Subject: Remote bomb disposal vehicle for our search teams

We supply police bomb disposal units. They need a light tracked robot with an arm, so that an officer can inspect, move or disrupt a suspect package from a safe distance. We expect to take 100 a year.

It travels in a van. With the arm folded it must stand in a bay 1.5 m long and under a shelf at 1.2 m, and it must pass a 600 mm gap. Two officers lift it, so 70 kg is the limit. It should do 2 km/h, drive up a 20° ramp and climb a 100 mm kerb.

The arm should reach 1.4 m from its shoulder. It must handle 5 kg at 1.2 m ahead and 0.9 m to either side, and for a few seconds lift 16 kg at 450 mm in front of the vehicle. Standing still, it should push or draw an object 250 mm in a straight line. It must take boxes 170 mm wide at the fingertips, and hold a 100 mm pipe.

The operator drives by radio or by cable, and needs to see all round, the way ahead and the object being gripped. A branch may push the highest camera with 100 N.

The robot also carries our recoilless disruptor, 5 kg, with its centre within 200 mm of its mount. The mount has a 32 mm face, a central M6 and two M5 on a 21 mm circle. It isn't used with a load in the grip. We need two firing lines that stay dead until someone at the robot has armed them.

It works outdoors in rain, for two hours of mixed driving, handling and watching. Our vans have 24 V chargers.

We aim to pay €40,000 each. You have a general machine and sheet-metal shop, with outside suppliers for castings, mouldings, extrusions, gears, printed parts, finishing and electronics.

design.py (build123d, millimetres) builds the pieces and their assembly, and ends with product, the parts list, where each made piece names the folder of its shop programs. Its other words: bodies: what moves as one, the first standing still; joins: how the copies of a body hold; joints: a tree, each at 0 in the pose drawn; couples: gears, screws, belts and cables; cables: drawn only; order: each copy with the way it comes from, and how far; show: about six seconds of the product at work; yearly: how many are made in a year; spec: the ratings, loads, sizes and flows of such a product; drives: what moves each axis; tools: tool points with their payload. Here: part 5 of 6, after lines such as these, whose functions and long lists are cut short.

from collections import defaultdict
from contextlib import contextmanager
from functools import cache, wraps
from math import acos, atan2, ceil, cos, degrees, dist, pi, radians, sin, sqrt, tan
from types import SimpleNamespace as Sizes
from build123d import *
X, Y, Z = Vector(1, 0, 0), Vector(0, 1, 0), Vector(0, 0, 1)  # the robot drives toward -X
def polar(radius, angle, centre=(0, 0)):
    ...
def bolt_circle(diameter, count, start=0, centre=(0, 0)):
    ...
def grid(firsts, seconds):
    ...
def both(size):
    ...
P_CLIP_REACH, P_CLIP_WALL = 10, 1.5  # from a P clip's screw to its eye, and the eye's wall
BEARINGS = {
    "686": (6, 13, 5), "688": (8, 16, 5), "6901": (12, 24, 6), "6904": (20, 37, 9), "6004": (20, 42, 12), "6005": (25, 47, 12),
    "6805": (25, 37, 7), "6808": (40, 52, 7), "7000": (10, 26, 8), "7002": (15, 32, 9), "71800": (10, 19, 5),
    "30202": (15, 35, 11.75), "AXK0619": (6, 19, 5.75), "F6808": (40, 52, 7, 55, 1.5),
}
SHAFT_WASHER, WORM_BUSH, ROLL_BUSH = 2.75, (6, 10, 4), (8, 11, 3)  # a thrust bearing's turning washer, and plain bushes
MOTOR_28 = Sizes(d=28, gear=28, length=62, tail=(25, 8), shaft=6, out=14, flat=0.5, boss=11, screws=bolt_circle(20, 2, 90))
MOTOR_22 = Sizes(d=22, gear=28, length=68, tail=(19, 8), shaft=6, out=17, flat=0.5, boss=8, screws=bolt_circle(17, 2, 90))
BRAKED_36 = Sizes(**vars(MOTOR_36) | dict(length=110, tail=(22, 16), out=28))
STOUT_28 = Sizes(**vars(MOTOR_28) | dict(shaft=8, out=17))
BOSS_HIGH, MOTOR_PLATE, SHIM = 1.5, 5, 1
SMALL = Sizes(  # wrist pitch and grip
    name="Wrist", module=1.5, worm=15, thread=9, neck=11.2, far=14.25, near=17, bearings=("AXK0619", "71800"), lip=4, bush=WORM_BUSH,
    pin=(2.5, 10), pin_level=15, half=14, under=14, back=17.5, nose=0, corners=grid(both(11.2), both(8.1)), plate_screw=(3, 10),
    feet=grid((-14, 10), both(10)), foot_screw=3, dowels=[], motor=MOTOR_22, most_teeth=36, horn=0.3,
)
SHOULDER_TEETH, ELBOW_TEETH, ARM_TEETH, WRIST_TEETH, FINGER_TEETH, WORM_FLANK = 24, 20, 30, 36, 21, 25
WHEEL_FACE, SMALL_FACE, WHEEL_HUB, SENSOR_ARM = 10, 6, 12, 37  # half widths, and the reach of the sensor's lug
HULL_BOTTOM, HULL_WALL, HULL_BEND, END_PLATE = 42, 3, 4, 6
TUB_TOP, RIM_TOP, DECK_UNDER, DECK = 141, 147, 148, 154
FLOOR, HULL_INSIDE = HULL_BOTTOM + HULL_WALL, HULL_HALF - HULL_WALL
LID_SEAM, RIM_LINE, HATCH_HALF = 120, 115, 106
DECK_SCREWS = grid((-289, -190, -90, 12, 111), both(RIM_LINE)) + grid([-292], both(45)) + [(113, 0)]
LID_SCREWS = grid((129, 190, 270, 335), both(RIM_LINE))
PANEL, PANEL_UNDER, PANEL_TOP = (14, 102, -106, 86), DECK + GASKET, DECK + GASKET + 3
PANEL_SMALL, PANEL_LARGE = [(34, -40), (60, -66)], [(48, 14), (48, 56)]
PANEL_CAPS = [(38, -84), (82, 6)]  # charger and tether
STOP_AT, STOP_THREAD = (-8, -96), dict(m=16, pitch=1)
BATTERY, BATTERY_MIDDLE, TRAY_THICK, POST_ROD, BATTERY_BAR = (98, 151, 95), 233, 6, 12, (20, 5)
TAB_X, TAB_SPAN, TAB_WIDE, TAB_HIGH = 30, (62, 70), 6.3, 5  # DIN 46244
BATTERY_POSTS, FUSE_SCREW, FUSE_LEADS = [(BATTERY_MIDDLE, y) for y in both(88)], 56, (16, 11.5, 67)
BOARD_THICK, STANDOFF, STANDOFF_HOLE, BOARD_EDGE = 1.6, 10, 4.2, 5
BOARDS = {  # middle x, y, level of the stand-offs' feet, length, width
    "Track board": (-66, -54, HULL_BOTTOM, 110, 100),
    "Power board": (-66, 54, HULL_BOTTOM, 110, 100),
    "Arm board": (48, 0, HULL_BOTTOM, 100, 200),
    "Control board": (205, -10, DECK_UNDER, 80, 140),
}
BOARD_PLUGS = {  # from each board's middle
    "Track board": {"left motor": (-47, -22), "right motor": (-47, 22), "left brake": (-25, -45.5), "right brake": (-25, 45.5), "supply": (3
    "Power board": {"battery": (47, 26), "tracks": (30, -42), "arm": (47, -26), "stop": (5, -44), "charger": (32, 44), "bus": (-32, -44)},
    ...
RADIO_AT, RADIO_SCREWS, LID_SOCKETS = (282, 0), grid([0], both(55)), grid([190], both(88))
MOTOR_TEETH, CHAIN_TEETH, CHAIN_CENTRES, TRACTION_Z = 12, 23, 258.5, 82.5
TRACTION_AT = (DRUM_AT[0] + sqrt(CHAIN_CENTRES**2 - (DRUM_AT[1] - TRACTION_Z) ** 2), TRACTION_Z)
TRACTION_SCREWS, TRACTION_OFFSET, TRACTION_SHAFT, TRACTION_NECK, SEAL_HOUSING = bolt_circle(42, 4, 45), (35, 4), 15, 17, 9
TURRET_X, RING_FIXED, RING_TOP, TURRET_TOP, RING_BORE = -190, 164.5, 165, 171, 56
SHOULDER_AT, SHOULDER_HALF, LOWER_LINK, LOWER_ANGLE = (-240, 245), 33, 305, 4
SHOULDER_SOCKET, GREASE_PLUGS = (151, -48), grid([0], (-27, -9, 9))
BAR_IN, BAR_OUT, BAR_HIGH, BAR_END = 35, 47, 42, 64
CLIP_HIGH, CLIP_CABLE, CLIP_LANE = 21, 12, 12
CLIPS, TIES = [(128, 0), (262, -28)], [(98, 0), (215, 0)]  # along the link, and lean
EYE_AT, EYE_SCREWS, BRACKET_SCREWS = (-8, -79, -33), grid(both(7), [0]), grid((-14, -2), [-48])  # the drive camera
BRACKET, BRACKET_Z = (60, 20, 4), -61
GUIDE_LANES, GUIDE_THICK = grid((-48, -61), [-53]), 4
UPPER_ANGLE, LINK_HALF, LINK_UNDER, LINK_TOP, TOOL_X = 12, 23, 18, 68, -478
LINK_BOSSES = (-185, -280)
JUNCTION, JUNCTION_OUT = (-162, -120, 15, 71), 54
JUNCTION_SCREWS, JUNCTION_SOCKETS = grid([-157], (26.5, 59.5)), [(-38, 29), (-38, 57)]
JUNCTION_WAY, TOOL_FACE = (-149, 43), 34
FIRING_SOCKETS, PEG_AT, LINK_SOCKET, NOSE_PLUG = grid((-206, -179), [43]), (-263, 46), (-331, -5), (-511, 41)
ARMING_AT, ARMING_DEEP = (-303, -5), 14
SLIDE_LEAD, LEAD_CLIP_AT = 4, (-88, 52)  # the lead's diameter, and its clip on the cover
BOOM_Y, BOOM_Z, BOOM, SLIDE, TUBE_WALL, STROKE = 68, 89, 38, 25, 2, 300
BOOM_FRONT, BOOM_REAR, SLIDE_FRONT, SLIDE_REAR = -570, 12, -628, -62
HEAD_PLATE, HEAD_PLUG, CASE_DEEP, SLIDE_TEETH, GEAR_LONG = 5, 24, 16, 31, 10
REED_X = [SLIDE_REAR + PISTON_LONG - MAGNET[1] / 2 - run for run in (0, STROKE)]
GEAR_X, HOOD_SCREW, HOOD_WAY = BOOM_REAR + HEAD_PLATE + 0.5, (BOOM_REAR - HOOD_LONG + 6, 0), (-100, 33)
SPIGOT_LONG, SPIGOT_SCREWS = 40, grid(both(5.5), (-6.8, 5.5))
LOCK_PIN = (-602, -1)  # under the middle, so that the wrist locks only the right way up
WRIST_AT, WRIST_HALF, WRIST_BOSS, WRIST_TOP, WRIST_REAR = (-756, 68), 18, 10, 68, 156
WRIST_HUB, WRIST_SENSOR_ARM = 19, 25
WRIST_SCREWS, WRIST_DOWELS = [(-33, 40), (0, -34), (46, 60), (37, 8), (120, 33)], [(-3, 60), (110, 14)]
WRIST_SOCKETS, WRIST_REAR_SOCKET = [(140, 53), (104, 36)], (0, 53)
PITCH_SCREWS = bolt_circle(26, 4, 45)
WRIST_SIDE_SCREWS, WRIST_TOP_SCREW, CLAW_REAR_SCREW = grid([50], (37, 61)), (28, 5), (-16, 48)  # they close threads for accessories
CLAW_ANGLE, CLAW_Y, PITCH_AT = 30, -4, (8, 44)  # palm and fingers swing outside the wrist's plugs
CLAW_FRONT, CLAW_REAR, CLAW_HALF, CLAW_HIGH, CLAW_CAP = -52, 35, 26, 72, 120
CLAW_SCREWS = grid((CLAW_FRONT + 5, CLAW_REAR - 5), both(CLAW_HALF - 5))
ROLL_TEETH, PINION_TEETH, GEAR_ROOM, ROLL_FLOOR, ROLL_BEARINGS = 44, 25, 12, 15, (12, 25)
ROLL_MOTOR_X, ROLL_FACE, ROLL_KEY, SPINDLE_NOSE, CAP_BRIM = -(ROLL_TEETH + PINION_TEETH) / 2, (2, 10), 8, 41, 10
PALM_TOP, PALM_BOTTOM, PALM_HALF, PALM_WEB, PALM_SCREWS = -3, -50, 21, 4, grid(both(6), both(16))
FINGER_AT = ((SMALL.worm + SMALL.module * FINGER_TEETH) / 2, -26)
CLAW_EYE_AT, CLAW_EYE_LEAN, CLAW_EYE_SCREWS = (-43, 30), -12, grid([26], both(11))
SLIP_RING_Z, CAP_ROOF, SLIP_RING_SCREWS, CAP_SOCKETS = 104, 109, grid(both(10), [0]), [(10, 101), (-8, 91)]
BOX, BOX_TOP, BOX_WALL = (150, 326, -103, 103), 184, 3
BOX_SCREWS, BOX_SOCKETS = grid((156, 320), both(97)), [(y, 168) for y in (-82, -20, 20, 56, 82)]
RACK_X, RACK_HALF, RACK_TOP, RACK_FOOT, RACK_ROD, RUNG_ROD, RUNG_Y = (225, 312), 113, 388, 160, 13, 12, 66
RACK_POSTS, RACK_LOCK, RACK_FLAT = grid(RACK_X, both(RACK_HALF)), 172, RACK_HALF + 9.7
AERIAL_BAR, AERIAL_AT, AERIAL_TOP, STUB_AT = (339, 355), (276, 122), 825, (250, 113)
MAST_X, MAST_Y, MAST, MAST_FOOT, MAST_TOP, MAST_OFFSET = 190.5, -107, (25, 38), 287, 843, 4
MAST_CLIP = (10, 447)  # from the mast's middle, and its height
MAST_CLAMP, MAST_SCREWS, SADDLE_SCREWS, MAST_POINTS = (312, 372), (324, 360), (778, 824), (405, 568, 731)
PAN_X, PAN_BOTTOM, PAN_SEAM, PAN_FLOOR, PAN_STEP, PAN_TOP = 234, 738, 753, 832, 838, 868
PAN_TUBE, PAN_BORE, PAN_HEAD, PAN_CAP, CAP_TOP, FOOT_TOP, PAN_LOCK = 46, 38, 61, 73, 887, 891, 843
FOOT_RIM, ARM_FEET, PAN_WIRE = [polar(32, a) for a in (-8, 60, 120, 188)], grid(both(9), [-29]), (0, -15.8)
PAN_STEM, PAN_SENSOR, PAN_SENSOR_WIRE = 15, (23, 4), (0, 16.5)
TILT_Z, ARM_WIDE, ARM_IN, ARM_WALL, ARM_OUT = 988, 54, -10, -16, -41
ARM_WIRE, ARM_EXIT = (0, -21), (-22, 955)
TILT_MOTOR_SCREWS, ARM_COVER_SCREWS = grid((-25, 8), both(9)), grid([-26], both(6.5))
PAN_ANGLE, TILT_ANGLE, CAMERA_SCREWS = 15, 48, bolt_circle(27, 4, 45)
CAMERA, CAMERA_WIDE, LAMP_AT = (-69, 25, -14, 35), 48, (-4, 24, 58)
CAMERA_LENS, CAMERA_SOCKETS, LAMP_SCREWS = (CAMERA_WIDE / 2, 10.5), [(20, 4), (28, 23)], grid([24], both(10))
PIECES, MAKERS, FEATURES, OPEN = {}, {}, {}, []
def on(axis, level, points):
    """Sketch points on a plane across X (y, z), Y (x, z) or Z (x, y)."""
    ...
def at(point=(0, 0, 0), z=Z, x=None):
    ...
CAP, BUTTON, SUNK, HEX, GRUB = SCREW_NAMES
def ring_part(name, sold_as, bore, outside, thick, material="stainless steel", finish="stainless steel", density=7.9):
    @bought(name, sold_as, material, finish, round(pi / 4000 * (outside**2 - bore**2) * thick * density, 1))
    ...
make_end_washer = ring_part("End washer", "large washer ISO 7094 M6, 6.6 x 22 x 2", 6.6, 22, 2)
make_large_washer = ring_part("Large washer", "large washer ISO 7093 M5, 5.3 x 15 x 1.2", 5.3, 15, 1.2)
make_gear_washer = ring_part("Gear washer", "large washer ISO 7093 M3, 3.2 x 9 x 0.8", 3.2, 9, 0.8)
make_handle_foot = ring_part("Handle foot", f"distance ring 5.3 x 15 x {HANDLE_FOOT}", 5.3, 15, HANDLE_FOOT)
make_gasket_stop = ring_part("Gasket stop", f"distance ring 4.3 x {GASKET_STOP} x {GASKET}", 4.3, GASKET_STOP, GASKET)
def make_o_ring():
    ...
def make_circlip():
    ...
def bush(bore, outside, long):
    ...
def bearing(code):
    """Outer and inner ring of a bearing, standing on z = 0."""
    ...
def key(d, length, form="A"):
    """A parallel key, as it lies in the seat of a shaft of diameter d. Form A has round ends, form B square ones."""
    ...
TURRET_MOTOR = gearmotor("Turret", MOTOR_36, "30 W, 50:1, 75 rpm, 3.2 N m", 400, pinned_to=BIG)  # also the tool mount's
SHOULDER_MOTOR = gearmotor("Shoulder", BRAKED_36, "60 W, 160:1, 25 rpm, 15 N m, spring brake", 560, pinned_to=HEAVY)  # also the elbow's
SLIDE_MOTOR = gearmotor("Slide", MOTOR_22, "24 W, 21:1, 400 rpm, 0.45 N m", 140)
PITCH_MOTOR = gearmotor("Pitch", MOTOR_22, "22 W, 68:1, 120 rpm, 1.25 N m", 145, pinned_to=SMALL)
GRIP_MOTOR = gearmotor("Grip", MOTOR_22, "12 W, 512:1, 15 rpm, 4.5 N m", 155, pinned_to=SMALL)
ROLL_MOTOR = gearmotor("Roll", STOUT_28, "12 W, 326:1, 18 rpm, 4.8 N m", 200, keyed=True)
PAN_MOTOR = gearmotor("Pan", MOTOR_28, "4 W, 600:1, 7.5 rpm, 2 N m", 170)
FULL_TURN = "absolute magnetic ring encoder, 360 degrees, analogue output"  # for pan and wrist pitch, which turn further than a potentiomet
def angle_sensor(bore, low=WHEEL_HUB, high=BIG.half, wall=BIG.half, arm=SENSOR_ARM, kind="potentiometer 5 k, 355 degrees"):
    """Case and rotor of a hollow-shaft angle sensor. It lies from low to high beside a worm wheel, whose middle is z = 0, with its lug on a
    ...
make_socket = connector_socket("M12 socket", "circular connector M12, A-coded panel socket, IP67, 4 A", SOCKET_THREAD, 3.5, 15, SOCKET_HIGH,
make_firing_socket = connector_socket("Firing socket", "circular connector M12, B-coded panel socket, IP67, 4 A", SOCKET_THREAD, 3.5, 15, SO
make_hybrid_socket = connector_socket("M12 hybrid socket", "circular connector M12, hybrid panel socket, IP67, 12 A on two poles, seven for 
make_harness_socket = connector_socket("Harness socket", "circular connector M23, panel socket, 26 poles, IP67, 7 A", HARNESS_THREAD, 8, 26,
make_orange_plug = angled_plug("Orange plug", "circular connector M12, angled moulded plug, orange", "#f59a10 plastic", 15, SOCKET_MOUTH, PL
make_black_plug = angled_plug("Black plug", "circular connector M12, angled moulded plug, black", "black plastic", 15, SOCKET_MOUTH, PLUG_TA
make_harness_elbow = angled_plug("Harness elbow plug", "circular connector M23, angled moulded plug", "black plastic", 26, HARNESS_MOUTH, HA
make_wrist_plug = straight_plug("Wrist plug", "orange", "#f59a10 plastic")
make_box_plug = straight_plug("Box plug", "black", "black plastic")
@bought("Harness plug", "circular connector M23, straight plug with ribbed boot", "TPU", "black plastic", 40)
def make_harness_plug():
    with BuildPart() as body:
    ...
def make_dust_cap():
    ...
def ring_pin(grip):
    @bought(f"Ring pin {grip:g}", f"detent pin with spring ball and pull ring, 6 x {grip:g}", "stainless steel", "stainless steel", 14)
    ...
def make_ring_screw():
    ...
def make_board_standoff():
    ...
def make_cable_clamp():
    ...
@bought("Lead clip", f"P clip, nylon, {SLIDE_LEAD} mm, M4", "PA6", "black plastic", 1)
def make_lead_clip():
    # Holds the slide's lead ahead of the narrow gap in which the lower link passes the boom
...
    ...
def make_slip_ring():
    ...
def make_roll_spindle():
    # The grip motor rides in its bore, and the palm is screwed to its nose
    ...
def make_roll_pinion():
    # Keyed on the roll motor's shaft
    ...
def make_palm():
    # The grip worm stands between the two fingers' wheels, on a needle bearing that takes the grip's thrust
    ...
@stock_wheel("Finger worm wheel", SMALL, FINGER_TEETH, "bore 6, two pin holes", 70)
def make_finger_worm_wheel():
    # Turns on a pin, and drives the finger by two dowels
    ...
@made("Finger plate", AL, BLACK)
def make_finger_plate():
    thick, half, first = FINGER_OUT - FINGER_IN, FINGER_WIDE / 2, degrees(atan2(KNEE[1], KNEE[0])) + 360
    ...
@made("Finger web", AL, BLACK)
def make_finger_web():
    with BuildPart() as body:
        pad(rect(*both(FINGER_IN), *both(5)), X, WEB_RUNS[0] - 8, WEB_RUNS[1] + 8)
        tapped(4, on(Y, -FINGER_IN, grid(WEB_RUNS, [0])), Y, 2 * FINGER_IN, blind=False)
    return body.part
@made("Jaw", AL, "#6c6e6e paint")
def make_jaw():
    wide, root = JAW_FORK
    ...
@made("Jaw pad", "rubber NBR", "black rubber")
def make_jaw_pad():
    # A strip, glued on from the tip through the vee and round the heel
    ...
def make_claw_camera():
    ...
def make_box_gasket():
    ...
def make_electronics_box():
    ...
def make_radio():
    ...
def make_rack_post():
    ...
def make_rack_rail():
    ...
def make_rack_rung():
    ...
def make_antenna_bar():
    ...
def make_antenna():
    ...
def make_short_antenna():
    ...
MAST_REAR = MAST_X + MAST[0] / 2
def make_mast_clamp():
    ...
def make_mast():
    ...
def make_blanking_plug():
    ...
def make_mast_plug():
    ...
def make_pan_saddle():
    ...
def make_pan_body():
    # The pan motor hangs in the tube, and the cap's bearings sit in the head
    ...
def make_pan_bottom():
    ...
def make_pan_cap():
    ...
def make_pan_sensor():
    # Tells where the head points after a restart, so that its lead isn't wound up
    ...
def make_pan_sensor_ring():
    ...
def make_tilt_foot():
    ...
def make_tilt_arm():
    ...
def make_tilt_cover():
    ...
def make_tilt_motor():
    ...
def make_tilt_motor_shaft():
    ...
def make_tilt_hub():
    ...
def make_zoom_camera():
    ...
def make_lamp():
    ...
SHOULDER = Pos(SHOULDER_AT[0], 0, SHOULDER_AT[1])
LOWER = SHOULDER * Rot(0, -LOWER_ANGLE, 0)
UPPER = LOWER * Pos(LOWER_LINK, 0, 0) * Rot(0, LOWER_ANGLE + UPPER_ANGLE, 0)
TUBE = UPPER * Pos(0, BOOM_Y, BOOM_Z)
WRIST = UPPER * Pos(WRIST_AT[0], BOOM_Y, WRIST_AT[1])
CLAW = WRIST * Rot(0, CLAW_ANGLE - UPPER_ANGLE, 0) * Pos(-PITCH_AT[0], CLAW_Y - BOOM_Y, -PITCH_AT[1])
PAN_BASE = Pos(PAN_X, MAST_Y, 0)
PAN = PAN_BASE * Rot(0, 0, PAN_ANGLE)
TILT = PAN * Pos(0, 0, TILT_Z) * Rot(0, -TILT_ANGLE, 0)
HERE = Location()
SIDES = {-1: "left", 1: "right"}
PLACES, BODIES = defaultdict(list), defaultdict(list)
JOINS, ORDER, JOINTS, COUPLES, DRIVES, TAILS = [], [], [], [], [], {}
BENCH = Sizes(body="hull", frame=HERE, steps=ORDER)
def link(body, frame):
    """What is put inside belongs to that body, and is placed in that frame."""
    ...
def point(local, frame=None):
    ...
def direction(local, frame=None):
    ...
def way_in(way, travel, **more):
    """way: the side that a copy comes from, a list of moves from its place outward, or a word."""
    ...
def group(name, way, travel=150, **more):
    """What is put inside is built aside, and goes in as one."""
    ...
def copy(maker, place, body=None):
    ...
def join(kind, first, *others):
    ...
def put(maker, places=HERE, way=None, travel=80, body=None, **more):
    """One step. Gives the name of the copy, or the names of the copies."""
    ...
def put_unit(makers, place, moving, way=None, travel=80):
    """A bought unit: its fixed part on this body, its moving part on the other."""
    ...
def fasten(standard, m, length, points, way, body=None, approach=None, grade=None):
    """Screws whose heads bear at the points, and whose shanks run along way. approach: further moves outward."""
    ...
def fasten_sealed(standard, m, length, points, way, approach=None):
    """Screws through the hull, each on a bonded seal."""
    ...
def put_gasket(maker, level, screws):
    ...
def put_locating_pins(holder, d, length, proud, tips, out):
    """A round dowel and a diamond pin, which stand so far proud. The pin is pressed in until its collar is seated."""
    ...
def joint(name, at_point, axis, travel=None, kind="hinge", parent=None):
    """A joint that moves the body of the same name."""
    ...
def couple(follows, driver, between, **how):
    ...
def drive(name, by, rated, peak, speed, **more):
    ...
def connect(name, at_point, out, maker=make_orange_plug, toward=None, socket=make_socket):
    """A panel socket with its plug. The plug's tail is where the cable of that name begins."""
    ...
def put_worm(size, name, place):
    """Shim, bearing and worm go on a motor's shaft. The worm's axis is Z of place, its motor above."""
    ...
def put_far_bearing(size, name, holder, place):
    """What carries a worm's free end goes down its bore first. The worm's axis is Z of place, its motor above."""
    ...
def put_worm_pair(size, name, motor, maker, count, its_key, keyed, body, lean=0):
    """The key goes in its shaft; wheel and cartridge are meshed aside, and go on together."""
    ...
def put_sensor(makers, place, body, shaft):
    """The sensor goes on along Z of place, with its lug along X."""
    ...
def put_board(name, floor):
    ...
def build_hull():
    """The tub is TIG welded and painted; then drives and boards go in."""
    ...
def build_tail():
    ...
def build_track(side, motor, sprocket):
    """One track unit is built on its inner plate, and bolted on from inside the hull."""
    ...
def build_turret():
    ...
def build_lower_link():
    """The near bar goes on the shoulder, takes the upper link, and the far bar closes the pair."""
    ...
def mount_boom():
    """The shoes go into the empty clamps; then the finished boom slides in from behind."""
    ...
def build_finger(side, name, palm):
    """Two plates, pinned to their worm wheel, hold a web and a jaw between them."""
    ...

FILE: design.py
def build_claw():
    body, motor_at = put(make_claw_body), (ROLL_MOTOR_X, 0)
    rings = [put_unit(bearing("6805"), Pos(0, 0, ROLL_BEARINGS[0]), "wrist roll", -Z)]
    face = at((*motor_at, ROLL_FLOOR), -Z, -X)
    roll_motor = put_unit(ROLL_MOTOR, face, "roll motor", Z)
    fasten(SUNK, 3, 8, on(Z, GEAR_ROOM, moved(MOTOR_28.screws, motor_at)), Z)
    put(key(STOUT_28.shaft, ROLL_KEY, "B"), face * Pos(0, 0, ROLL_FLOOR - sum(ROLL_FACE) / 2), [X * -3, Z * -20], body="roll motor")
    pinion = put(make_roll_pinion, at((*motor_at, 0), Z, -X), -Z, 20, "roll motor")
    join("glue", pinion, roll_motor[1])  # retaining compound, which shares the torque with the key
    spindle = put(make_roll_spindle, HERE, -Z, body="wrist roll")  # a tube backs the inner ring through the empty upper seat
    rings.append(put_unit(bearing("6805"), Pos(0, 0, ROLL_BEARINGS[1]), "wrist roll", Z))
    with link("wrist roll", CLAW):
        join("snap", put(make_circlip, Pos(0, 0, ROLL_BEARINGS[1] + BEARINGS["6805"][2]), Z), spindle)
        grip_motor = put_unit(GRIP_MOTOR, at(Z * (PALM_TOP + MOTOR_PLATE), -Z, X), "grip worm", Z, 110)
        fasten(SUNK, 3, 10, on(Z, PALM_TOP, MOTOR_22.screws), Z)
        screw_gear, near = put_worm(SMALL, "grip", Pos(0, 0, FINGER_AT[1]))
    with group("claw floor", -Z, 80):
        join("press", put(make_claw_floor), put(bush(*ROLL_BUSH), Pos(*motor_at, -2.5), Z, 10))
    fasten(SUNK, 3, 8, on(Z, -2.5, CLAW_SCREWS), Z)
    with link("wrist roll", CLAW):
        with group("palm", -Z, 70):
            palm = put(make_palm)
            put_far_bearing(SMALL, "grip", palm, Pos(0, 0, FINGER_AT[1]))
        fasten(CAP, 4, 55, on(Z, PALM_BOTTOM, PALM_SCREWS), Z)
        joint("grip worm", Z * FINGER_AT[1], Z)
        wheels = build_finger(1, "grip", palm), build_finger(-1, "front finger", palm)
    with group("claw cap", Z, 40):
        put(make_claw_cap)
        put(ring_part("Slip ring spacer", "distance tube 6 x 3.2 x 5", 3.2, 6, CAP_ROOF - SLIP_RING_Z), [Pos(p) for p in on(Z, SLIP_RING_Z, SLIP_RING_SCREWS)], -Z, 50)
        put(make_slip_ring, Pos(0, 0, SLIP_RING_Z), -Z, 50)
        fasten(BUTTON, 3, 12, on(Z, SLIP_RING_Z - 2, SLIP_RING_SCREWS), Z)
    fasten(CAP, 3, 16, on(Z, CLAW_HIGH + CAP_BRIM, CLAW_SCREWS), -Z)
    put(make_claw_camera, Pos(CLAW_EYE_AT[0], -CLAW_HALF, CLAW_EYE_AT[1]) * Rot(0, CLAW_EYE_LEAN, 0), -Y)
    fasten(BUTTON, 3, 8, on(Y, -CLAW_HALF - 3, moved(CLAW_EYE_SCREWS, CLAW_EYE_AT, -CLAW_EYE_LEAN)), Y)
    fasten(BUTTON, 4, 6, on(X, CLAW_REAR, [CLAW_REAR_SCREW]), -X)
    connect("claw", on(Y, -18, CAP_SOCKETS)[0], -Y, make_black_plug, X)
    connect("claw camera", on(Y, -18, CAP_SOCKETS)[1], -Y, make_black_plug, -Z)
    join("press", body, *(outer for outer, _ in rings))
    join("press", spindle, *(inner for _, inner in rings))
    join("press", palm, near)
    joint("wrist roll", Z * 22, Z)
    joint("roll motor", (*motor_at, ROLL_FLOOR), Z)
    couple("roll motor", "wrist roll", (pinion, spindle), ratio=-ROLL_TEETH / PINION_TEETH)
    couple("grip worm", "grip", (screw_gear, wheels[0]), ratio=FINGER_TEETH)
    couple("front finger", "grip worm", (wheels[1], screw_gear), ratio=1 / FINGER_TEETH)
    drive("wrist roll", roll_motor, 8, 12, 60)
    drive("grip", grip_motor, 40, 55, 4.2)


def build_wrist():
    housing, lean = put(make_wrist_housing), CLAW_ANGLE - UPPER_ANGLE
    fasten(BUTTON, 3, 5, on(Y, -WRIST_HALF, WRIST_SIDE_SCREWS), Y)
    near = put_unit(bearing("6901"), at(Y * -WRIST_BOSS, -Y), "wrist pitch", Y)
    keyed = Rot(0, lean, 0) * at(z=Y, x=Z)
    with group("claw", -Y):
        with link("wrist pitch", CLAW):
            build_claw()
        with link("wrist pitch", WRIST * keyed):
            shaft = put(make_pitch_shaft, HERE, Z)
            fasten(CAP, 4, 12, on(Z, PITCH_FACE + 6, PITCH_SCREWS), -Z)
    screw_gear, wheel, motor = put_worm_pair(SMALL, "pitch", PITCH_MOTOR, make_wrist_worm_wheel, WRIST_TEETH, key(12, 16), keyed, "wrist pitch", lean)
    put_sensor(angle_sensor(WRIST_HUB, SMALL_FACE, WRIST_BOSS, SMALL.half, WRIST_SENSOR_ARM, FULL_TURN), at(z=Y, x=X), "wrist pitch", wheel)
    fasten(SUNK, 3, 20, on(Z, WRIST_TOP, SMALL.feet), -Z)
    put_locating_pins(housing, 4, 10, WRIST_HALF - SMALL.half, on(Y, WRIST_HALF, WRIST_DOWELS), Y)
    with group("wrist cover", Y):
        cover = put(make_wrist_cover)
        far = put_unit(bearing("6901"), at(Y * WRIST_BOSS, Y), "wrist pitch", -Y, 20)
    fasten(SUNK, 3, 10, on(Y, WRIST_HALF, [*WRIST_SCREWS, (WRIST_SENSOR_ARM, 0)]), -Y)
    fasten(BUTTON, 4, 6, on(Z, WRIST_TOP, [WRIST_TOP_SCREW]), -Z)
    end = WRIST_BOSS + BEARINGS["6901"][2]
    put(make_large_washer, at(Y * end, Y), Y, 10, "wrist pitch")
    fasten(BUTTON, 5, 10, [Y * (end + 1.2)], -Y, "wrist pitch")
    with link("slide", TUBE):
        put(make_wrist_spigot, HERE, X)
        fasten(CAP, 4, 50, on(X, SLIDE_FRONT + SPIGOT_LONG, SPIGOT_SCREWS), -X)
    connect("wrist video", on(Y, -WRIST_HALF, WRIST_SOCKETS)[0], -Y, toward=Vector(0.3, 0, -1))
    connect("wrist drives", on(Y, -WRIST_HALF, WRIST_SOCKETS)[1], -Y, make_black_plug, Vector(0.4, 0, -1))
    connect("wrist", on(X, WRIST_REAR, [WRIST_REAR_SOCKET])[0], X, make_wrist_plug)
    for holder, (outer, inner) in ((housing, near), (cover, far)):
        join("press", holder, outer)
        join("press", shaft, inner)
    joint("wrist pitch", (0, 0, 0), Y, (-103, 247))
    couple("pitch worm", "wrist pitch", (screw_gear, wheel), ratio=-WRIST_TEETH)
    drive("wrist pitch", motor, 20, 32, 20)


def build_deck_fittings():
    put(make_stop_switch, Pos(*STOP_AT, DECK), Z, 40)
    put_gasket(make_panel_gasket, DECK, cover_screws(PANEL))
    put(make_connector_panel, HERE, Z)
    fasten(BUTTON, 4, 10, on(Z, PANEL_TOP, cover_screws(PANEL)), -Z)
    for name, p in zip(("panel power", "panel signals"), on(Z, PANEL_TOP, PANEL_LARGE)):
        connect(name, p, Z, make_harness_elbow, Vector(-1, -0.35, 0))
    connect("panel shoulder", on(Z, PANEL_TOP, PANEL_SMALL)[0], Z, toward=X, socket=make_hybrid_socket)
    connect("panel head", on(Z, PANEL_TOP, PANEL_SMALL)[1], Z, make_black_plug, Vector(1, -0.6, 0))
    for name, p in zip(("charger", "tether"), on(Z, PANEL_TOP, PANEL_CAPS)):
        connect(name, p, Z, make_dust_cap)
    with link("turret", SHOULDER):
        connect("shoulder", on(Y, -SHOULDER_HALF, [SHOULDER_SOCKET])[0], -Y, make_black_plug, -X, make_hybrid_socket)


def build_drive_camera():
    put(make_camera_bracket, at((EYE_AT[0], -SHOULDER_HALF, BRACKET_Z), Z, -X), [Y * -25, Z * 120])
    fasten(BUTTON, 4, 12, on(Y, -SHOULDER_HALF - 4, BRACKET_SCREWS), Y)
    put(make_drive_camera, Pos(EYE_AT), [Z * 2, Y * -6, Z * 120])
    put(make_harness_guide, HERE, -X, 100)
    fasten(BUTTON, 4, 14, on(Z, BRACKET_Z - GUIDE_THICK, moved(EYE_SCREWS, EYE_AT)), Z)
    connect("drive camera", Vector(EYE_AT) + X * 28, X, toward=Vector(0, -0.3, -1))


def build_rear():
    """Batteries, lid and electronics box."""
    tray = Pos(BATTERY_MIDDLE, 0, FLOOR)
    for x in both(BATTERY[0] / 2):
        battery = put(make_battery, tray * Pos(x, 0, 0), Z, 130)
        for tab in both(TAB_X):
            join("clamp", put(make_battery_clip, tray * Pos(x + tab, 0, BATTERY[2]), Z, 20), battery)
    put(make_battery_bar, tray * Pos(0, 0, BATTERY[2]), Z)
    fasten(BUTTON, 5, 16, on(Z, FLOOR + BATTERY[2] + BATTERY_BAR[1], BATTERY_POSTS), -Z)
    with group("lid", [Z * 38, X * 60, Z * 100]):
        lid = put(make_battery_lid)
        put_board("Control board", lid)
        put(make_radio, Pos(*RADIO_AT, DECK), Z)
        fasten(BUTTON, 4, 8, on(Z, DECK + 3, moved(RADIO_SCREWS, RADIO_AT)), -Z)
        put_gasket(make_box_gasket, DECK, BOX_SCREWS)
        put(make_electronics_box, HERE, Z)
        fasten(SUNK, 4, 16, on(Z, DECK_UNDER, BOX_SCREWS), Z)
        plugs = {"box slide": (make_box_plug,), "box camera": (make_box_plug,), "box spare": (make_dust_cap,)}
        plugs |= {"box short antenna": (make_black_plug, Vector(0, 0.7, 0.7)), "box antenna": (make_black_plug, Y)}
        for (name, plug), p in zip(plugs.items(), on(X, BOX[0], BOX_SOCKETS)):
            connect(name, p, -X, *plug)
        connect("lid tether", on(Z, DECK_UNDER, LID_SOCKETS)[0], -Z, make_black_plug, -X)
        connect("lid trunk", on(Z, DECK_UNDER, LID_SOCKETS)[1], -Z, make_black_plug, -X)
    clamped = [p for p in LID_SCREWS if p[1] < 0 and BOX[0] < p[0] < BOX[1]]
    put(make_cable_clamp, [at(p, Z, -Y) for p in on(Z, DECK, clamped)], Z, 40)
    fasten(BUTTON, 4, 14, on(Z, DECK + 2, clamped), -Z)
    fasten(BUTTON, 4, 12, on(Z, DECK, [p for p in LID_SCREWS[:-2] if p not in clamped]), -Z)
    put(make_ring_screw, [at(p, Z, Y * p.Y) for p in on(Z, DECK, LID_SCREWS[-2:])], Z, 14)


def build_rack():
    """The rods are TIG welded in a jig."""
    with group("rack", Z):
        rungs = put(make_rack_rung, [Pos(0, y, RACK_TOP) for y in both(RUNG_Y)])
        for x, way in zip(RACK_X, (-X, X)):
            rail = put(make_rack_rail, at((x, 0, RACK_TOP), Y, Z), way)
            posts = put(make_rack_post, [at((x, side * RACK_HALF, 0), Z, Y * side) for side in SIDES], -Z)
            join("weld", rail, *rungs, *posts)
        put(make_antenna_bar, HERE, -Z, 220)
        for x, way in zip(RACK_X, (X, -X)):
            fasten(GRUB, 6, 8, [Vector(x, RACK_HALF, sum(AERIAL_BAR) / 2) - way * 14.5], way)
        put(make_mast_clamp, HERE, -Z, 230)
        fasten(GRUB, 6, 8, on(X, RACK_X[0] + 14.5, grid([-RACK_HALF], MAST_SCREWS)), -X)
    for side in SIDES:
        fasten(BUTTON, 5, 10, on(Y, side * RACK_FLAT, grid(RACK_X, [RACK_LOCK])), Y * -side)
    put(make_antenna, Pos(*AERIAL_AT, AERIAL_BAR[1]), Z, 30)
    put(make_short_antenna, at((*STUB_AT, AERIAL_BAR[0]), -Z, Vector(1, -0.3, 0)), [Z * -20, Y * -80, X * 150])


def build_head():
    body, wide = put(make_pan_body), BEARINGS["6808"][2]
    face = Pos(0, 0, PAN_FLOOR) * Rot(0, 0, 90)
    pan_motor = [copy(PAN_MOTOR[0], face), copy(PAN_MOTOR[1], Rot(0, 0, PAN_ANGLE - 90) * face, "pan")]
    BENCH.steps.append({"put": pan_motor, **way_in(-Z, 110)})
    fasten(SUNK, 3, 10, on(Z, PAN_FLOOR + MOTOR_PLATE, moved(MOTOR_28.screws, (0, 0), 90)), -Z)
    join("glue", body, put(make_cable_bush, Pos(*PAN_WIRE, PAN_FLOOR + 0.5), Z, 50))
    put(make_pan_bottom, HERE, -Z)
    fasten(GRUB, 3, 5, [(0, PAN_TUBE / 2, PAN_SEAM + 5)], -Y)
    sensor, magnet = put_unit((make_pan_sensor, make_pan_sensor_ring), Pos(0, 0, PAN_FLOOR + MOTOR_PLATE), "pan", Z, 50)
    join("glue", body, sensor)
    with group("pan cap", Z):  # a forked shim under the cap's flange presses the outer rings home
        with link("pan", PAN):
            cap = put(make_pan_cap)
        rings = [put_unit(bearing("6808"), Pos(0, 0, PAN_TOP - k * wide), "pan", -Z, 40) for k in (1, 2)]
    connect("head", Z * PAN_BOTTOM, -Z, make_black_plug, Vector(-0.5, -1, 0))
    joint("pan", Z * (PAN_TOP - wide), Z, (-180 - PAN_ANGLE, 180 - PAN_ANGLE))
    with link("pan", PAN):
        fasten(GRUB, 3, 5, [(7.5, 0, PAN_LOCK)], -X)
        join("glue", body, *fasten(GRUB, 4, 4, [(PAN_HEAD / 2, 0, PAN_LOCK)], -X, "hull"))  # in removable thread sealant, it closes the key's hole
        with group("tilt arm", Z):
            arm = put(make_tilt_arm)
            join("snap", put(grommet(6, 5), at(on(X, ARM_WIDE / 2, [ARM_EXIT])[0], -X), X, 20), arm)
            outer, inner = put_unit(bearing("686"), at((0, ARM_IN, TILT_Z), -Y), "tilt", Y, 20)
            face = at((0, ARM_WALL, TILT_Z), Y, Z)
            tilt_motor = [copy(make_tilt_motor, face), copy(make_tilt_motor_shaft, face * Rot(0, 0, -TILT_ANGLE), "tilt")]
            BENCH.steps.append({"put": tilt_motor, **way_in(-Y, 60)})
            fasten(SUNK, 3, 10, on(Y, ARM_IN, moved(TILT_MOTOR_SCREWS, (0, TILT_Z), 90)), -Y)
            for level in (8, 4, 0):
                join("glue", arm, put(make_cable_bush, Pos(*ARM_WIRE, FOOT_TOP + level), -Z, 20))
            put(make_tilt_cover, HERE, -Y)
            fasten(BUTTON, 3, 8, on(Y, ARM_OUT - 3, moved(ARM_COVER_SCREWS, (0, TILT_Z), 90)), Y)
            join("glue", put(make_tilt_foot, HERE, -Z), put(make_cable_bush, Pos(*ARM_WIRE, CAP_TOP), -Z, 10))
            fasten(SUNK, 4, 10, on(Z, CAP_TOP, ARM_FEET), Z)
        fasten(BUTTON, 4, 12, on(Z, FOOT_TOP, FOOT_RIM), -Z)
        joint("tilt", (0, ARM_IN - 2, TILT_Z), Y, (0, 90 + TILT_ANGLE))
    with link("tilt", TILT):
        with group("camera", Y, 60):
            put(make_zoom_camera)
            put(make_tilt_hub, at(z=Y, x=Z), -Y)
            fasten(BUTTON, 3, 8, on(Y, -3, CAMERA_SCREWS), Y)
            put(make_lamp, Pos(LAMP_AT), Z)
            fasten(BUTTON, 3, 8, on(Z, CAMERA[3] + 3, moved(LAMP_SCREWS, LAMP_AT)), -Z)
            connect("zoom camera", on(X, CAMERA[1], CAMERA_SOCKETS)[0], X, toward=Vector(0, 0.7, -1))
            connect("lamp", on(X, CAMERA[1], CAMERA_SOCKETS)[1], X, make_black_plug, Vector(0, 1, 0.5))
        fasten(GRUB, 3, 5, [(0, -6, 7.5)], -Z)
    join("press", body, *(ring for ring, _ in rings))
    join("press", cap, magnet, *(ring for _, ring in rings))
    join("press", arm, outer)
    join("press", tilt_motor[1], inner)
    drive("pan", pan_motor, 2, 3, 45)
    drive("tilt", tilt_motor, 2, 3, 30)


def build_mast():
    front, foot = MAST_X - MAST[0] / 2, Pos(MAST_X, MAST_Y, 0)

    def bolt_through(standard, m, length, points):
        long = MAST[0] - TUBE_WALL
        sleeve = ring_part(f"Mast sleeve {m}", f"distance tube {m + 3} x {m + 0.3} x {long}", m + 0.3, m + 3, long)
        put(sleeve, [at(p, X) for p in on(X, front, points)], -X, 30)
        fasten(standard, m, length, on(X, front, points), X)

    with group("mast", -Y):
        mast = put(make_mast, foot)
        for level, way in ((MAST_TOP, Z), (MAST_FOOT, -Z)):
            join("press", mast, put(make_mast_plug, foot * at(Z * level, way, X), way, 20))
        join("snap", mast, *put(make_blanking_plug, [at(p, -Y) for p in on(Y, MAST_Y - MAST[1] / 2, grid([MAST_X], MAST_POINTS))], -Y, 10))
        clip = on(X, MAST_REAR, moved([MAST_CLIP], (MAST_Y, 0)))[0]
        put(make_cable_clamp, at(clip, X, -Y), X, 20)
        fasten(BUTTON, 4, 6, [clip + X * 2], -X)
        put(make_pan_saddle, [PAN_BASE * Pos(0, 0, z) for z in SADDLE_SCREWS], X)
        with group("head", X), link("hull", PAN_BASE):
            build_head()
        bolt_through(CAP, 4, 40, grid([MAST_Y], SADDLE_SCREWS))
    bolt_through(BUTTON, 5, 35, grid([MAST_Y + MAST_OFFSET], MAST_SCREWS))


def build_robot():
    traction = build_hull()
    put(make_battery_tray, Pos(BATTERY_MIDDLE, 0, FLOOR), Z, 120)
    build_tail()
    for side in SIDES:
        build_track(side, *traction[side])
    near, far = (Pos(p) for p in on(Z, FLOOR, BATTERY_POSTS))
    put(make_battery_post, near, Z, 120)
    with group("fuse post", Z, 120), link("hull", far):
        put(make_battery_post)
        put(make_battery_fuse, HERE, Y)
        fasten(BUTTON, 4, 10, [(0, POST_ROD / 2 + 2, FUSE_SCREW)], -Y)
    fasten_sealed(BUTTON, 5, 20, on(Z, HULL_BOTTOM, BATTERY_POSTS), Z)
    put_gasket(make_deck_gasket, RIM_TOP, DECK_SCREWS + LID_SCREWS)
    with group("deck", Z, 180):
        build_turret()
        build_deck_fittings()
    fasten(BUTTON, 4, 12, on(Z, DECK, DECK_SCREWS), -Z)
    with link("shoulder", LOWER):
        build_lower_link()
    with link("turret", SHOULDER):
        build_drive_camera()
    with link("elbow", TUBE):
        mount_boom()
    with link("slide", WRIST), group("wrist", -X):
        build_wrist()
    with link("slide", TUBE):
        join("snap", put(ring_pin(SLIDE), at(on(Y, -SLIDE / 2, [LOCK_PIN])[0], -Y, -Z), -Y, 32), "Slide tube-1")  # by its spring ball
    build_rear()
    build_rack()
    build_mast()


build_robot()


# ---------------------------------------------------------------- Cables

CABLES = []


def via(body, frame, *points):
    """Points (x, y, z), or (x, y, z, direction), that a cable passes on a body."""
    return [(body, Vector(point(p[:3], frame)), Vector(direction(p[3], frame)) if p[3:] else None) for p in map(tuple, points)]

def leaves(name):
    body, place, way = TAILS[name]
    return [(body, Vector(place), Vector(way))]


def enters(name):
    return [(body, place, -way) for body, place, way in leaves(name)]


def on_board(name, plug, way):
    x, y, level, *_ = BOARDS[name]
    return via("hull", Pos(x, y, level + STANDOFF + BOARD_THICK), (*BOARD_PLUGS[name][plug], 0, way))


def in_hull(*points):
    return via("hull", HERE, *points)


def cable(d, *runs, finish="black rubber"):
    stops, through = [stop for run in runs for stop in run], []
    for k, (body, place, way) in enumerate(stops):
        if way is None:
            way = (place - stops[k - 1][1]).normalized() + (stops[k + 1][1] - place).normalized()
        through.append([body, [round(v, 1) for v in place], [round(v, 3) for v in way.normalized()]])
    CABLES.append({"d": d, "finish": finish, "through": through})


def clipped(lane):
    """Through the clips and ties on the lower link."""
    return [stop for x, lean in sorted(CLIPS + TIES) for stop in via("shoulder", LOWER * Pos(x, 0, 0) * Rot(0, -lean, 0), (0, -BAR_OUT - CLIP_CABLE, lane, X))]


def tied():
    """Through the ties on the lower link, between the harnesses, and over their clips."""
    inside = [(x, -BAR_OUT - CLIP_CABLE - SLIDE_LEAD / 2, 0) for x, _ in TIES]
    over = [(x, -BAR_OUT - CLIP_HIGH - SLIDE_LEAD, lane) for (x, _), lane in zip(CLIPS, (CLIP_LANE / 2, -CLIP_LANE))]
    return via("shoulder", LOWER, *[(*p, X) for p in sorted(inside + over)])


def guided(lane):
    """Up through a slot of the harness guide."""
    return via("turret", SHOULDER, (*GUIDE_LANES[lane], BRACKET_Z - GUIDE_THICK / 2, Z))


def coil(body, start, end, turns, radius=15):
    """A retractile cord along the boom, four points to a turn."""
    start, step = Vector(start), (Vector(end) - Vector(start)) / (4 * turns)
    ways = [Vector(0, *polar(1, 90 * k)) for k in range(4 * turns + 2)]
    return via(body, UPPER, *[(*(start + step * k + ways[k] * radius), ways[k + 1] * (radius * pi / 2) + step) for k in range(4 * turns + 1)])


def slack(centre, first, second, drift, eighths):
    """A loose loop on the deck, which pays out as the turret turns. It runs from its first half axis toward its second."""
    first, second, drift = Vector(first), Vector(second), Vector(drift)
    shares = [polar(1, 45 * k) for k in range(eighths + 1)]
    return in_hull(*[(*(Vector(centre) + first * c + second * s + drift * k / 8), second * c - first * s + drift / (2 * pi)) for k, (c, s) in enumerate(shares)])


def wire_hull():
    """Inside the hull and the electronics box."""
    top, under = FLOOR + BATTERY[2] + 2.5, PANEL_TOP - 3.5
    poles = [BATTERY_MIDDLE + x + tab for x in both(BATTERY[0] / 2) for tab in both(TAB_X)]
    cable(4.5, in_hull((poles[0], 70, top, Y), (140, 96, 128), (90, 101, 112), (10, 90, 100)), on_board("Power board", "battery", -Z), finish="red rubber")
    for pole, side in zip(poles[1:3], both(1)):
        fuse = BATTERY_MIDDLE + side * FUSE_LEADS[0], BATTERY_POSTS[1][1] + FUSE_LEADS[1], FLOOR + FUSE_LEADS[2], X * -side
        cable(4.5, in_hull((pole, 70, top, Y), (pole + side * 9, 88, 137), (pole + side * 18, 97, 122), fuse))
    cable(4.5, in_hull((poles[3], 70, top, Y), (295, 102, 125), (230, 110, 112), (90, 109, 104), (10, 98, 92)), on_board("Power board", "battery", -Z))
    cable(6, on_board("Power board", "tracks", Z), in_hull((-36, 19, 88, Z), (-36, 0, 107), (-36, -19, 88, -Z)), on_board("Track board", "supply", -Z))
    cable(4.5, on_board("Power board", "arm", Z), in_hull((-21, 29, 76, Z), (-6.5, 24, 92), (8, 19, 76, -Z)), on_board("Arm board", "supply", -Z))
    cable(3, on_board("Power board", "bus", Z), in_hull((-85, -15, 88), (-35, -65, 86)), on_board("Track board", "bus", -Z))
    cable(3, on_board("Track board", "bus", Z), in_hull((-6, -50, 84)), on_board("Arm board", "bus", -Z))
    cable(3, in_hull((*STOP_AT, DECK - 28, -Z), (-25, -70, 100), (-55, -15, 92)), on_board("Power board", "stop", -Z))
    cable(3, in_hull((*PANEL_CAPS[0], under, -Z), (15, -60, 125), (-10, 75, 115)), on_board("Power board", "charger", -Z))
    motor_x, level, offset = TRACTION_AT[0], TRACTION_Z - TRACTION_OFFSET[1], TRACTION_OFFSET[0]
    for d, lane, plug in ((4.5, 0, "motor"), (3, 5, "brake")):
        left = [(motor_x - offset, 36, level - 8 + lane, Y), (motor_x - offset / 2, 54, 62 + lane), (motor_x, 36, 56 + lane, -Y), (motor_x, -30, 54 + lane, -Y)]
        cable(d, in_hull(*left, (-172, -62, 66 + lane), (-135 + lane, -72 - lane, 86 + lane)), on_board("Track board", f"left {plug}", -Z))
        right = [(motor_x + offset, -36, level + lane, -Y), (-142, -54, 84 + lane), (-120 + lane, -44, 80 + 2 * lane)]
        cable(d, in_hull(*right), on_board("Track board", f"right {plug}", -Z))
    cable(4, leaves("turret motor"), in_hull((10, 52, 125), (62, 72, 100)), on_board("Arm board", "turret", -Z))
    cable(2, in_hull((TURRET_X + SENSOR_ARM + 3.5, 0, DECK_UNDER - 3, X), (-50, 15, 140), (10, 47, 127), (62, 67, 102)), on_board("Arm board", "turret", -Z))
    cable(8, in_hull((*PANEL_LARGE[0], PANEL_TOP - 8, -Z)), on_board("Arm board", "power", -Z))
    cable(4.5, in_hull((*PANEL_LARGE[0], PANEL_TOP - 8, -Z), (25, 36, 100)), on_board("Arm board", "elbow", -Z))
    cable(7, in_hull((*PANEL_LARGE[1], PANEL_TOP - 8, -Z)), on_board("Arm board", "signals", -Z))
    cable(4, in_hull((*PANEL_LARGE[1], PANEL_TOP - 8, -Z), (66, 30, 112), (92, -10, 96)), on_board("Arm board", "firing", -Z))
    for place, plug in zip(PANEL_SMALL, ("shoulder", "head")):
        cable(5, in_hull((*place, under, -Z)), on_board("Arm board", plug, -Z))
    cable(6, on_board("Arm board", "trunk", Z), in_hull((45, -88, 88), (100, -72, 92), (118, -40, 92), (118, 50, 100), (132, 84, 120)), enters("lid trunk"))
    cable(4, in_hull((*PANEL_CAPS[1], under, -Z), (98, -40, 122), (128, -84, 124)), enters("lid tether"))
    tether, trunk = ((*p, DECK_UNDER + 3.5, Z) for p in LID_SOCKETS)
    cable(4, in_hull(trunk, (LID_SOCKETS[1][0], 74, 165, -Y)), on_board("Control board", "trunk", -Y - Z / 2))
    cable(2.5, in_hull(tether, (205, -74, 174)), on_board("Control board", "tether", X - Z))
    for (across, high), plug in zip(BOX_SOCKETS, ("slide", "camera", "spare")):
        cable(2.5, in_hull((BOX[0] + 3.5, across, high, X)), on_board("Control board", plug, X - Z))
    radio = RADIO_AT[0] - 28, DECK + 16
    cable(2.5, on_board("Control board", "radio", X + Z), in_hull((radio[0], 0, radio[1], X)))
    for (across, high), port in zip(BOX_SOCKETS[3:], (22, 40)):
        cable(2.5, in_hull((BOX[0] + 3.5, across, high, X), (185, across - 14, 176), (232, port, 176), (radio[0], port, radio[1], X)))


def wire_arm():
    """Two harnesses and a thin lead loop round turret, shoulder and elbow on the near side."""
    eye = LEAD_CLIP_AT[0] + P_CLIP_REACH, LINK_HALF + P_CLIP_WALL + SLIDE_LEAD / 2, LEAD_CLIP_AT[1]
    cable(
        10, leaves("panel signals"), in_hull((-33, 8, 182), (-40, -35, 167)), slack((-88, -75, 164), (48, 0, 0), (0, -33, 0), (0, 0, 11), 10), in_hull((-175, -82, 162)),
        via("turret", HERE, (-245, -72, 161), (-285, -56, 163)), guided(1), via("turret", HERE, (-302, -53, 226), (-280, -58, 255)), via("shoulder", HERE, (-230, -61, 260)), clipped(CLIP_LANE),
        via("shoulder", HERE, (72, -62, 250)), via("elbow", HERE, (112, -62, 246), (143, -60, 284), (112, -52, 324)), enters("arm signals"),
    )
    cable(
        10, leaves("panel power"), in_hull((-24, -34, 188), (-48, -64, 184)), slack((-100, -78, 198), (0, 0, -33), (-54, 0, 0), (0, -16, 0), 8), in_hull((-180, -110, 162)),
        via("turret", HERE, (-245, -92, 161), (-278, -66, 166)), guided(0), via("turret", HERE, (-290, -53, 224), (-272, -60, 245)), via("shoulder", HERE, (-225, -64, 244)), clipped(-CLIP_LANE),
        via("shoulder", HERE, (60, -62, 229)), via("elbow", HERE, (120, -60, 226), (158, -48, 270), (128, -38, 308), (70, -38, 305)), enters("arm power"),
    )
    cable(
        7, leaves("panel shoulder"), in_hull((84, -44, 197), (64, -52, 212), (-10, -70, 196)),
        slack((-88, -92, 208), (0, 0, -28), (-30, 0, 0), (0, -7, 0), 16), via("turret", HERE, (-142, -92, 190)), enters("shoulder"),
    )
    cable(
        4, leaves("box camera"), in_hull((40, -19, 167), (-5, -32, 167), (-28, -58, 204)),
        slack((-92, -66, 194), (0, 0, 28), (-56, 0, 0), (0, -7, 0), 8), via("turret", HERE, (-158, -96, 192), (-186, -97, 168)), enters("drive camera"),
    )
    cable(
        4, leaves("box slide"), in_hull((72, -100, 165), (35, -108, 200), (0, -104, 232), (-55, -114, 190)), slack((-110, -113, 192), (0, 0, -24), (-24, 0, 0), (0, -6, 0), 8), in_hull((-200, -120, 176)),
        via("turret", HERE, (-262, -113, 185), (-272, -106, 238)), via("shoulder", HERE, (-235, -78, 268)), tied(),
        via("elbow", HERE, (95, -76, 258), (132, -66, 318)), via("elbow", UPPER, (48, -35, 86), (10, -8, 96), (-50, 12, 94), (eye[0] + 3, eye[1] - 1, LINK_TOP + 4), (*eye, -Z), (-86, BOOM_Y - 10, 25)),
        via("elbow", TUBE, (*HOOD_WAY, -BOOM / 2, Z)),
    )
    cable(2, via("elbow", TUBE, (*HOOD_WAY, -BOOM / 2, Z), (-85, SLIDE_TEETH, 0, X), (BOOM_REAR - MOTOR_22.length, SLIDE_TEETH, 0, X)))
    for x, side in zip(REED_X, both(1)):
        cable(2, via("elbow", TUBE, (x + side * 15, 0, -BOOM / 2 - 2, X * side), *[(-310, 0, -21, X), (-180, 0, -21, X)] * (side > 0), (HOOD_WAY[0] - side * 8, 22, -30), (*HOOD_WAY, -BOOM / 2, Z)))
    over_boom = via("elbow", UPPER, (-388, 18, 102), (-390, 55, 114), (-385, 92, 111), (-350, 108, 78), (-275, 102, 45), (-250, 87, 27))
    cable(
        5, leaves("link"), over_boom, coil("elbow", (-252, 62, 47), (-385, 62, 47), 14), via("elbow", UPPER, (-392, 94, 60), (-408, 120, 68)),
        coil("elbow", (-425, 114, 96), (-485, 112, 98), 6), via("slide", UPPER, (-505, 102, 123)), enters("wrist"), finish="#c9ccce rubber",
    )
    # A loose turn round the pitch shaft keeps the claw's lead behind the claw, and pays out over the whole pitch
    turn = [(x, 46 - 2 * k, z) for k, (x, z) in enumerate(bolt_circle(50, 8, 45, PITCH_AT)[:6])]
    cable(
        5, leaves("wrist drives"), via("slide", WRIST, (101, -40, -19), (58, -33, -36)),
        via("wrist pitch", CLAW, (40, 44, 30), *turn, (46, 25, 17), (54, -21, 42), (70, -41, 84)), enters("claw"),
    )
    cable(3, leaves("wrist video"), via("slide", WRIST, (146, -43, 0), (128, -44, 2), (114, -43, 16, Vector(-1, 0, 1))))
    cable(1.5, in_hull((*PANEL_CAPS[0], PANEL_TOP + 26, Z), (34, -102, 178), (58, -108, 161), (*cover_screws(PANEL)[3], PANEL_TOP + 1, X + Y)), finish="white plastic")  # the cap's lanyard
    cable(3, leaves("claw camera"), via("wrist pitch", CLAW, (-19.5, -44, 40, -X)))


def wire_links():
    """Inside shoulder, upper link, wrist and claw."""
    socket = (SHOULDER_SOCKET[0], 3.5 - SHOULDER_HALF, SHOULDER_SOCKET[1], -Y)
    cable(5, via("turret", SHOULDER, (SHOULDER_SOCKET[0], -BRAKED_36.tail[0] / 2, SHOULDER_SOCKET[1], -Y), socket))
    cable(2, via("turret", SHOULDER, (SENSOR_ARM - 1, 15, -3.5, -Z), (41, 15, -21), (62, 16, -30, X), (140, 15, -31, X), (152, 0, -33), (152, -15, -43), socket))
    way_x, way_z = JUNCTION_WAY

    def from_junction(k, lane):
        y, z = JUNCTION_SOCKETS[k]
        return via("elbow", UPPER, (JUNCTION[1] - 8, y, z, -X), (-142, y + 1, (z + way_z) / 2 + lane), (way_x, -LINK_HALF, way_z + lane, Y))

    def past_bosses(y, z):
        return via("elbow", UPPER, (way_x - 8, -14, z), *[(x, y, z, -X) for x in LINK_BOSSES])

    key_switch = (*ARMING_AT, LINK_TOP - ARMING_DEEP)
    cable(4.5, from_junction(0, -2.5), via("elbow", UPPER, (way_x, -BRAKED_36.tail[0] / 2, way_z - 2.5, Y)))
    cable(3, from_junction(0, -1), past_bosses(0, 41), enters("tool motor"))
    cable(3, from_junction(0, 2), past_bosses(-9, 42), via("elbow", UPPER, (-316, -8, 44), (LINK_SOCKET[0] - 2, -6, LINK_TOP - 3.5, Z)))
    cable(3, from_junction(1, 0), past_bosses(-5, 38), via("elbow", UPPER, (*key_switch, Z)))
    for (x, z), lane in zip(FIRING_SOCKETS, both(1)):
        cable(2, via("elbow", UPPER, (*key_switch, -Z), (LINK_BOSSES[1], lane - 12, 40, X), (x - 18, lane - 10, 46, X), (x, 3.5 - LINK_HALF, z, -Y)))
    cable(3, from_junction(1, 3), past_bosses(4, 47), via("elbow", UPPER, (-316, 2, 48), (LINK_SOCKET[0] + 2, -5, LINK_TOP - 3.5, Z)))
    elbow_sensor = [(-156, -13, 42), (-158, 2, 33), (-140, 16, 27, X), (-62, 16, 26, X), (-50, 15, 21), (-40, 15, 11), (1 - SENSOR_ARM, 15, 3.5, -Z)]
    cable(2, from_junction(1, 1), via("elbow", UPPER, *elbow_sensor))
    tool_sensor = [(-330, 16, 27, -X), (TOOL_X + 60, 16, 26, -X), (TOOL_X + 40, 15, 21), (TOOL_X + 29, 15, 3.5, -Z)]
    cable(2, from_junction(1, 1), past_bosses(10, 40), via("elbow", UPPER, *tool_sensor))
    inlet = via("slide", WRIST, (WRIST_REAR - 3.5, *WRIST_REAR_SOCKET, -X))
    outlets = [(x, 3.5 - WRIST_HALF, z, -Y) for x, z in WRIST_SOCKETS]
    cable(2, inlet, via("slide", WRIST, (118, 2, 50), (106, 1, 41)), enters("pitch motor"))
    cable(1.5, inlet, via("slide", WRIST, (118, 8, 50), (104, 11, 32), (90, 12, 26, -X), (38, 12, 26, -X), (30, 12, 21), (WRIST_SENSOR_ARM + 1, 8.5, 3.4, -Z)))
    cable(2, inlet, via("slide", WRIST, outlets[0]))
    cable(2, inlet, via("slide", WRIST, (118, 0, 52), (106, -3, 43), outlets[1]))
    inlet, outlet = ((x, -14.5, z) for x, z in CAP_SOCKETS)
    cable(1.5, via("wrist pitch", CLAW, (inlet[0] - 2, inlet[1], 105.5, Y), (2, -4, 107.5), (0, 2, SLIP_RING_Z, Y - Z)))
    cable(1.5, via("wrist pitch", CLAW, (*inlet[:2], 98, Y - X), (1, -10, 95), (*outlet, -X - Y)))
    cable(1.5, via("wrist pitch", CLAW, (*inlet[:2], 98, Y - X), (-12, -9, 95), (-24, 0, ROLL_FLOOR + MOTOR_28.length, -Z)))
    cable(2.5, via("wrist roll", CLAW, (0, 0, SLIP_RING_Z - 24, -Z), (0, 0, PALM_TOP + MOTOR_PLATE + MOTOR_22.length, -Z)))


def wire_head():
    """Along the box, up the rack and the mast, and through the pan unit to camera and lamp."""
    clamps = [(x, -RIM_LINE - 10, DECK + 5.5, X) for x, y in LID_SCREWS if y < 0 and BOX[0] < x < BOX[1]]
    rack = [(310, -129, 163), (338, -128, 192), (314, -126, 280), (302, -125, 342), (270, -122, 366), (236, -127, 388)]
    mast = [(MAST_REAR + 5.5, MAST_Y, MAST_CLIP[1], Z), (210, -112, 500), (211, -112, 570), (221, -118, 625), (211, -138, 668), (209, -156, 696)]
    cable(7, leaves("panel head"), in_hull((118, -108, 172), (155, -125, 161), clamps[0], (RACK_X[0], -129, 160), clamps[1], *rack, *mast), enters("head"))
    aerial = [(150, 126, 166), (225, 129, 162), (300, 131, 166), (340, 128, 196), (325, 126, 240), (292, 124, 292)]
    cable(4, leaves("box antenna"), in_hull(*aerial, (*AERIAL_AT, AERIAL_BAR[1] - 20, Z)))
    stub = [(274, 136, 315), (260, 140, 355), (254, 127, 371), (*STUB_AT, AERIAL_BAR[0] + 18, -Z)]
    cable(4, leaves("box short antenna"), in_hull((132, 112, 188), *[(x, y + 5, z + 2) for x, y, z in aerial], *stub))
    inlet = via("hull", PAN_BASE, (0, 0, PAN_BOTTOM + 3.5, Z))
    cable(2.5, inlet, via("hull", PAN_BASE, (0, 0, PAN_FLOOR - MOTOR_28.length, Z)))
    sensor_level = PAN_FLOOR + MOTOR_PLATE + PAN_SENSOR[1]
    cable(1.5, inlet, via("hull", PAN_BASE, (*PAN_SENSOR_WIRE, 768, Z), (*PAN_SENSOR_WIRE, sensor_level - 3, Z), (0, PAN_SENSOR[0] / 2, sensor_level - 1, -Y)))
    turns = [(*polar(14, -45 + 60 * k), 846 + 0.4 * k) for k in range(6)]
    riser = via("hull", PAN_BASE, (*PAN_WIRE, 768, Z), (*PAN_WIRE, PAN_FLOOR + MOTOR_PLATE, Z), *turns[:3]) + via("pan", PAN_BASE, *turns[3:])
    arm_floor = (*ARM_WIRE, FOOT_TOP + 12, Z)
    riser += via("pan", PAN, (0, -14, 857, Z), (0, -14, 872, Z), (*ARM_WIRE, CAP_TOP + 2, Z))
    cable(2.5, via("pan", PAN, arm_floor, (0, -26, TILT_Z - 62.5, Z)))
    outside = via("pan", PAN, arm_floor, (16, -22, 930), (17, -22, 945, Z), (ARM_WIDE / 2, *ARM_EXIT, X), (38, 5, 965))
    cable(3.5, inlet, riser, outside, via("tilt", TILT, (32, 38, -36)), enters("zoom camera"))
    cable(4, leaves("lamp"), via("tilt", TILT, (48, 52, 56), (LAMP_AT[0] + 29, *LAMP_AT[1:], -X)))


wire_hull()
wire_arm()
wire_links()
wire_head()

def copies(name):
    return [place * MAKERS[name]() for place in PLACES[name]]


def parts_list():
    """Each piece that is used, with the threads of its feature table."""
    pieces = {}
    for name in PLACES:
        threads = [
            {"male": f["kind"] == "stud", "d": f["thread"], "pitch": f["pitch"], "from": list(f["at"]), "to": list(f["at"] + f["way"] * f["depth"])}
            for f in FEATURES.get(name, [])
            if f.get("thread")
        ]
        pieces[name] = PIECES[name] | ({"threads": threads} if threads else {})
    return pieces


if __name__ == "__main__":
    assembly = Compound(children=[
        *[place * make_hull_tub() for place in PLACES["Hull tub"]],  # Hull tub
        *[place * make_bow_plate() for place in PLACES["Bow plate"]],  # Bow plate
        *[place * make_stern_plate() for place in PLACES["Stern plate"]],  # Stern plate
        *[place * make_hull_rim() for place in PLACES["Hull rim"]],  # Hull rim
        *[place * make_vent() for place in PLACES["Vent"]],  # Vent
        *[place * make_traction_motor() for place in PLACES["Traction motor"]],  # Traction motor
        *[place * make_traction_motor_shaft() for place in PLACES["Traction motor shaft"]],  # Traction motor shaft
        *[place * make_seal_housing() for place in PLACES["Seal housing"]],  # Seal housing
        *copies("Lip seal 17"),  # Lip seal 17
        *[place * make_o_ring() for place in PLACES["O-ring"]],  # O-ring
        *copies("Bonded seal M5 ring"),  # Bonded seal M5 ring
        *copies("Bonded seal M5 lip"),  # Bonded seal M5 lip
        *copies("Button screw M5x20"),  # Button screw M5x20
        *copies("Key 5x14"),  # Key 5x14
        *[place * make_motor_sprocket() for place in PLACES["Motor sprocket"]],  # Motor sprocket
        *copies("End washer"),  # End washer
        *copies("Button screw M6x12"),  # Button screw M6x12
        *[place * make_board_standoff() for place in PLACES["Board standoff"]],  # Board standoff
        *[place * make_track_board() for place in PLACES["Track board"]],  # Track board
        *copies("Button screw M3x5"),  # Button screw M3x5
        *[place * make_power_board() for place in PLACES["Power board"]],  # Power board
        *[place * make_arm_board() for place in PLACES["Arm board"]],  # Arm board
        *[place * make_battery_tray() for place in PLACES["Battery tray"]],  # Battery tray
        *[place * make_tail_post() for place in PLACES["Tail post"]],  # Tail post
        *copies("Bonded seal M6 ring"),  # Bonded seal M6 ring
        *copies("Bonded seal M6 lip"),  # Bonded seal M6 lip
        *copies("Button screw M6x14"),  # Button screw M6x14
        *[place * make_tail_arm() for place in PLACES["Tail arm"]],  # Tail arm
        *[place * make_tail_blade() for place in PLACES["Tail blade"]],  # Tail blade
        *copies("Countersunk screw M5x16"),  # Countersunk screw M5x16
        *[place * make_tail_buffer() for place in PLACES["Tail buffer"]],  # Tail buffer
        *copies("Cap screw M6x75"),  # Cap screw M6x75
        *[place * make_lock_nut() for place in PLACES["Lock nut"]],  # Lock nut
        *[place * make_tail_roller() for place in PLACES["Tail roller"]],  # Tail roller
        *[place * make_shoulder_screw() for place in PLACES["Shoulder screw"]],  # Shoulder screw
        *copies("Ring pin 35"),  # Ring pin 35
        *[place * make_inner_plate() for place in PLACES["Inner plate"]],  # Inner plate
        *[place * make_skid_strip() for place in PLACES["Skid strip"]],  # Skid strip
        *copies("Button screw M4x14"),  # Button screw M4x14
        *[place * make_track_standoff() for place in PLACES["Track standoff"]],  # Track standoff
        *[place * make_frame_spacer() for place in PLACES["Frame spacer"]],  # Frame spacer
        *[place * make_jack_block() for place in PLACES["Jack block"]],  # Jack block
        *copies("Hexagon bolt M8x25"),  # Hexagon bolt M8x25
        *[place * make_tension_bridge() for place in PLACES["Tension bridge"]],  # Tension bridge
        *[place * make_rear_wheel() for place in PLACES["Rear wheel"]],  # Rear wheel
        *copies("Bearing F6808 outer"),  # Bearing F6808 outer
        *copies("Bearing F6808 inner"),  # Bearing F6808 inner
        *copies("Dowel 5x16"),  # Dowel 5x16
        *copies("Diamond pin 5x16"),  # Diamond pin 5x16
        *[place * make_tension_cheek() for place in PLACES["Tension cheek"]],  # Tension cheek
        *copies("Dowel 6x12"),  # Dowel 6x12
        *copies("Hexagon bolt M6x16"),  # Hexagon bolt M6x16
        *copies("Hexagon bolt M6x20"),  # Hexagon bolt M6x20
        *[place * make_idler_post() for place in PLACES["Idler post"]],  # Idler post
        *[place * make_idler_roller() for place in PLACES["Idler roller"]],  # Idler roller
        *[place * make_drive_drum() for place in PLACES["Drive drum"]],  # Drive drum
        *[place * make_chain_wheel() for place in PLACES["Chain wheel"]],  # Chain wheel
        *copies("Cap screw M4x12"),  # Cap screw M4x12
        *[place * make_road_wheel() for place in PLACES["Road wheel"]],  # Road wheel
        *[place * make_belt_cord() for place in PLACES["Belt cord"]],  # Belt cord
        *[place * make_track_belt() for place in PLACES["Track belt"]],  # Track belt
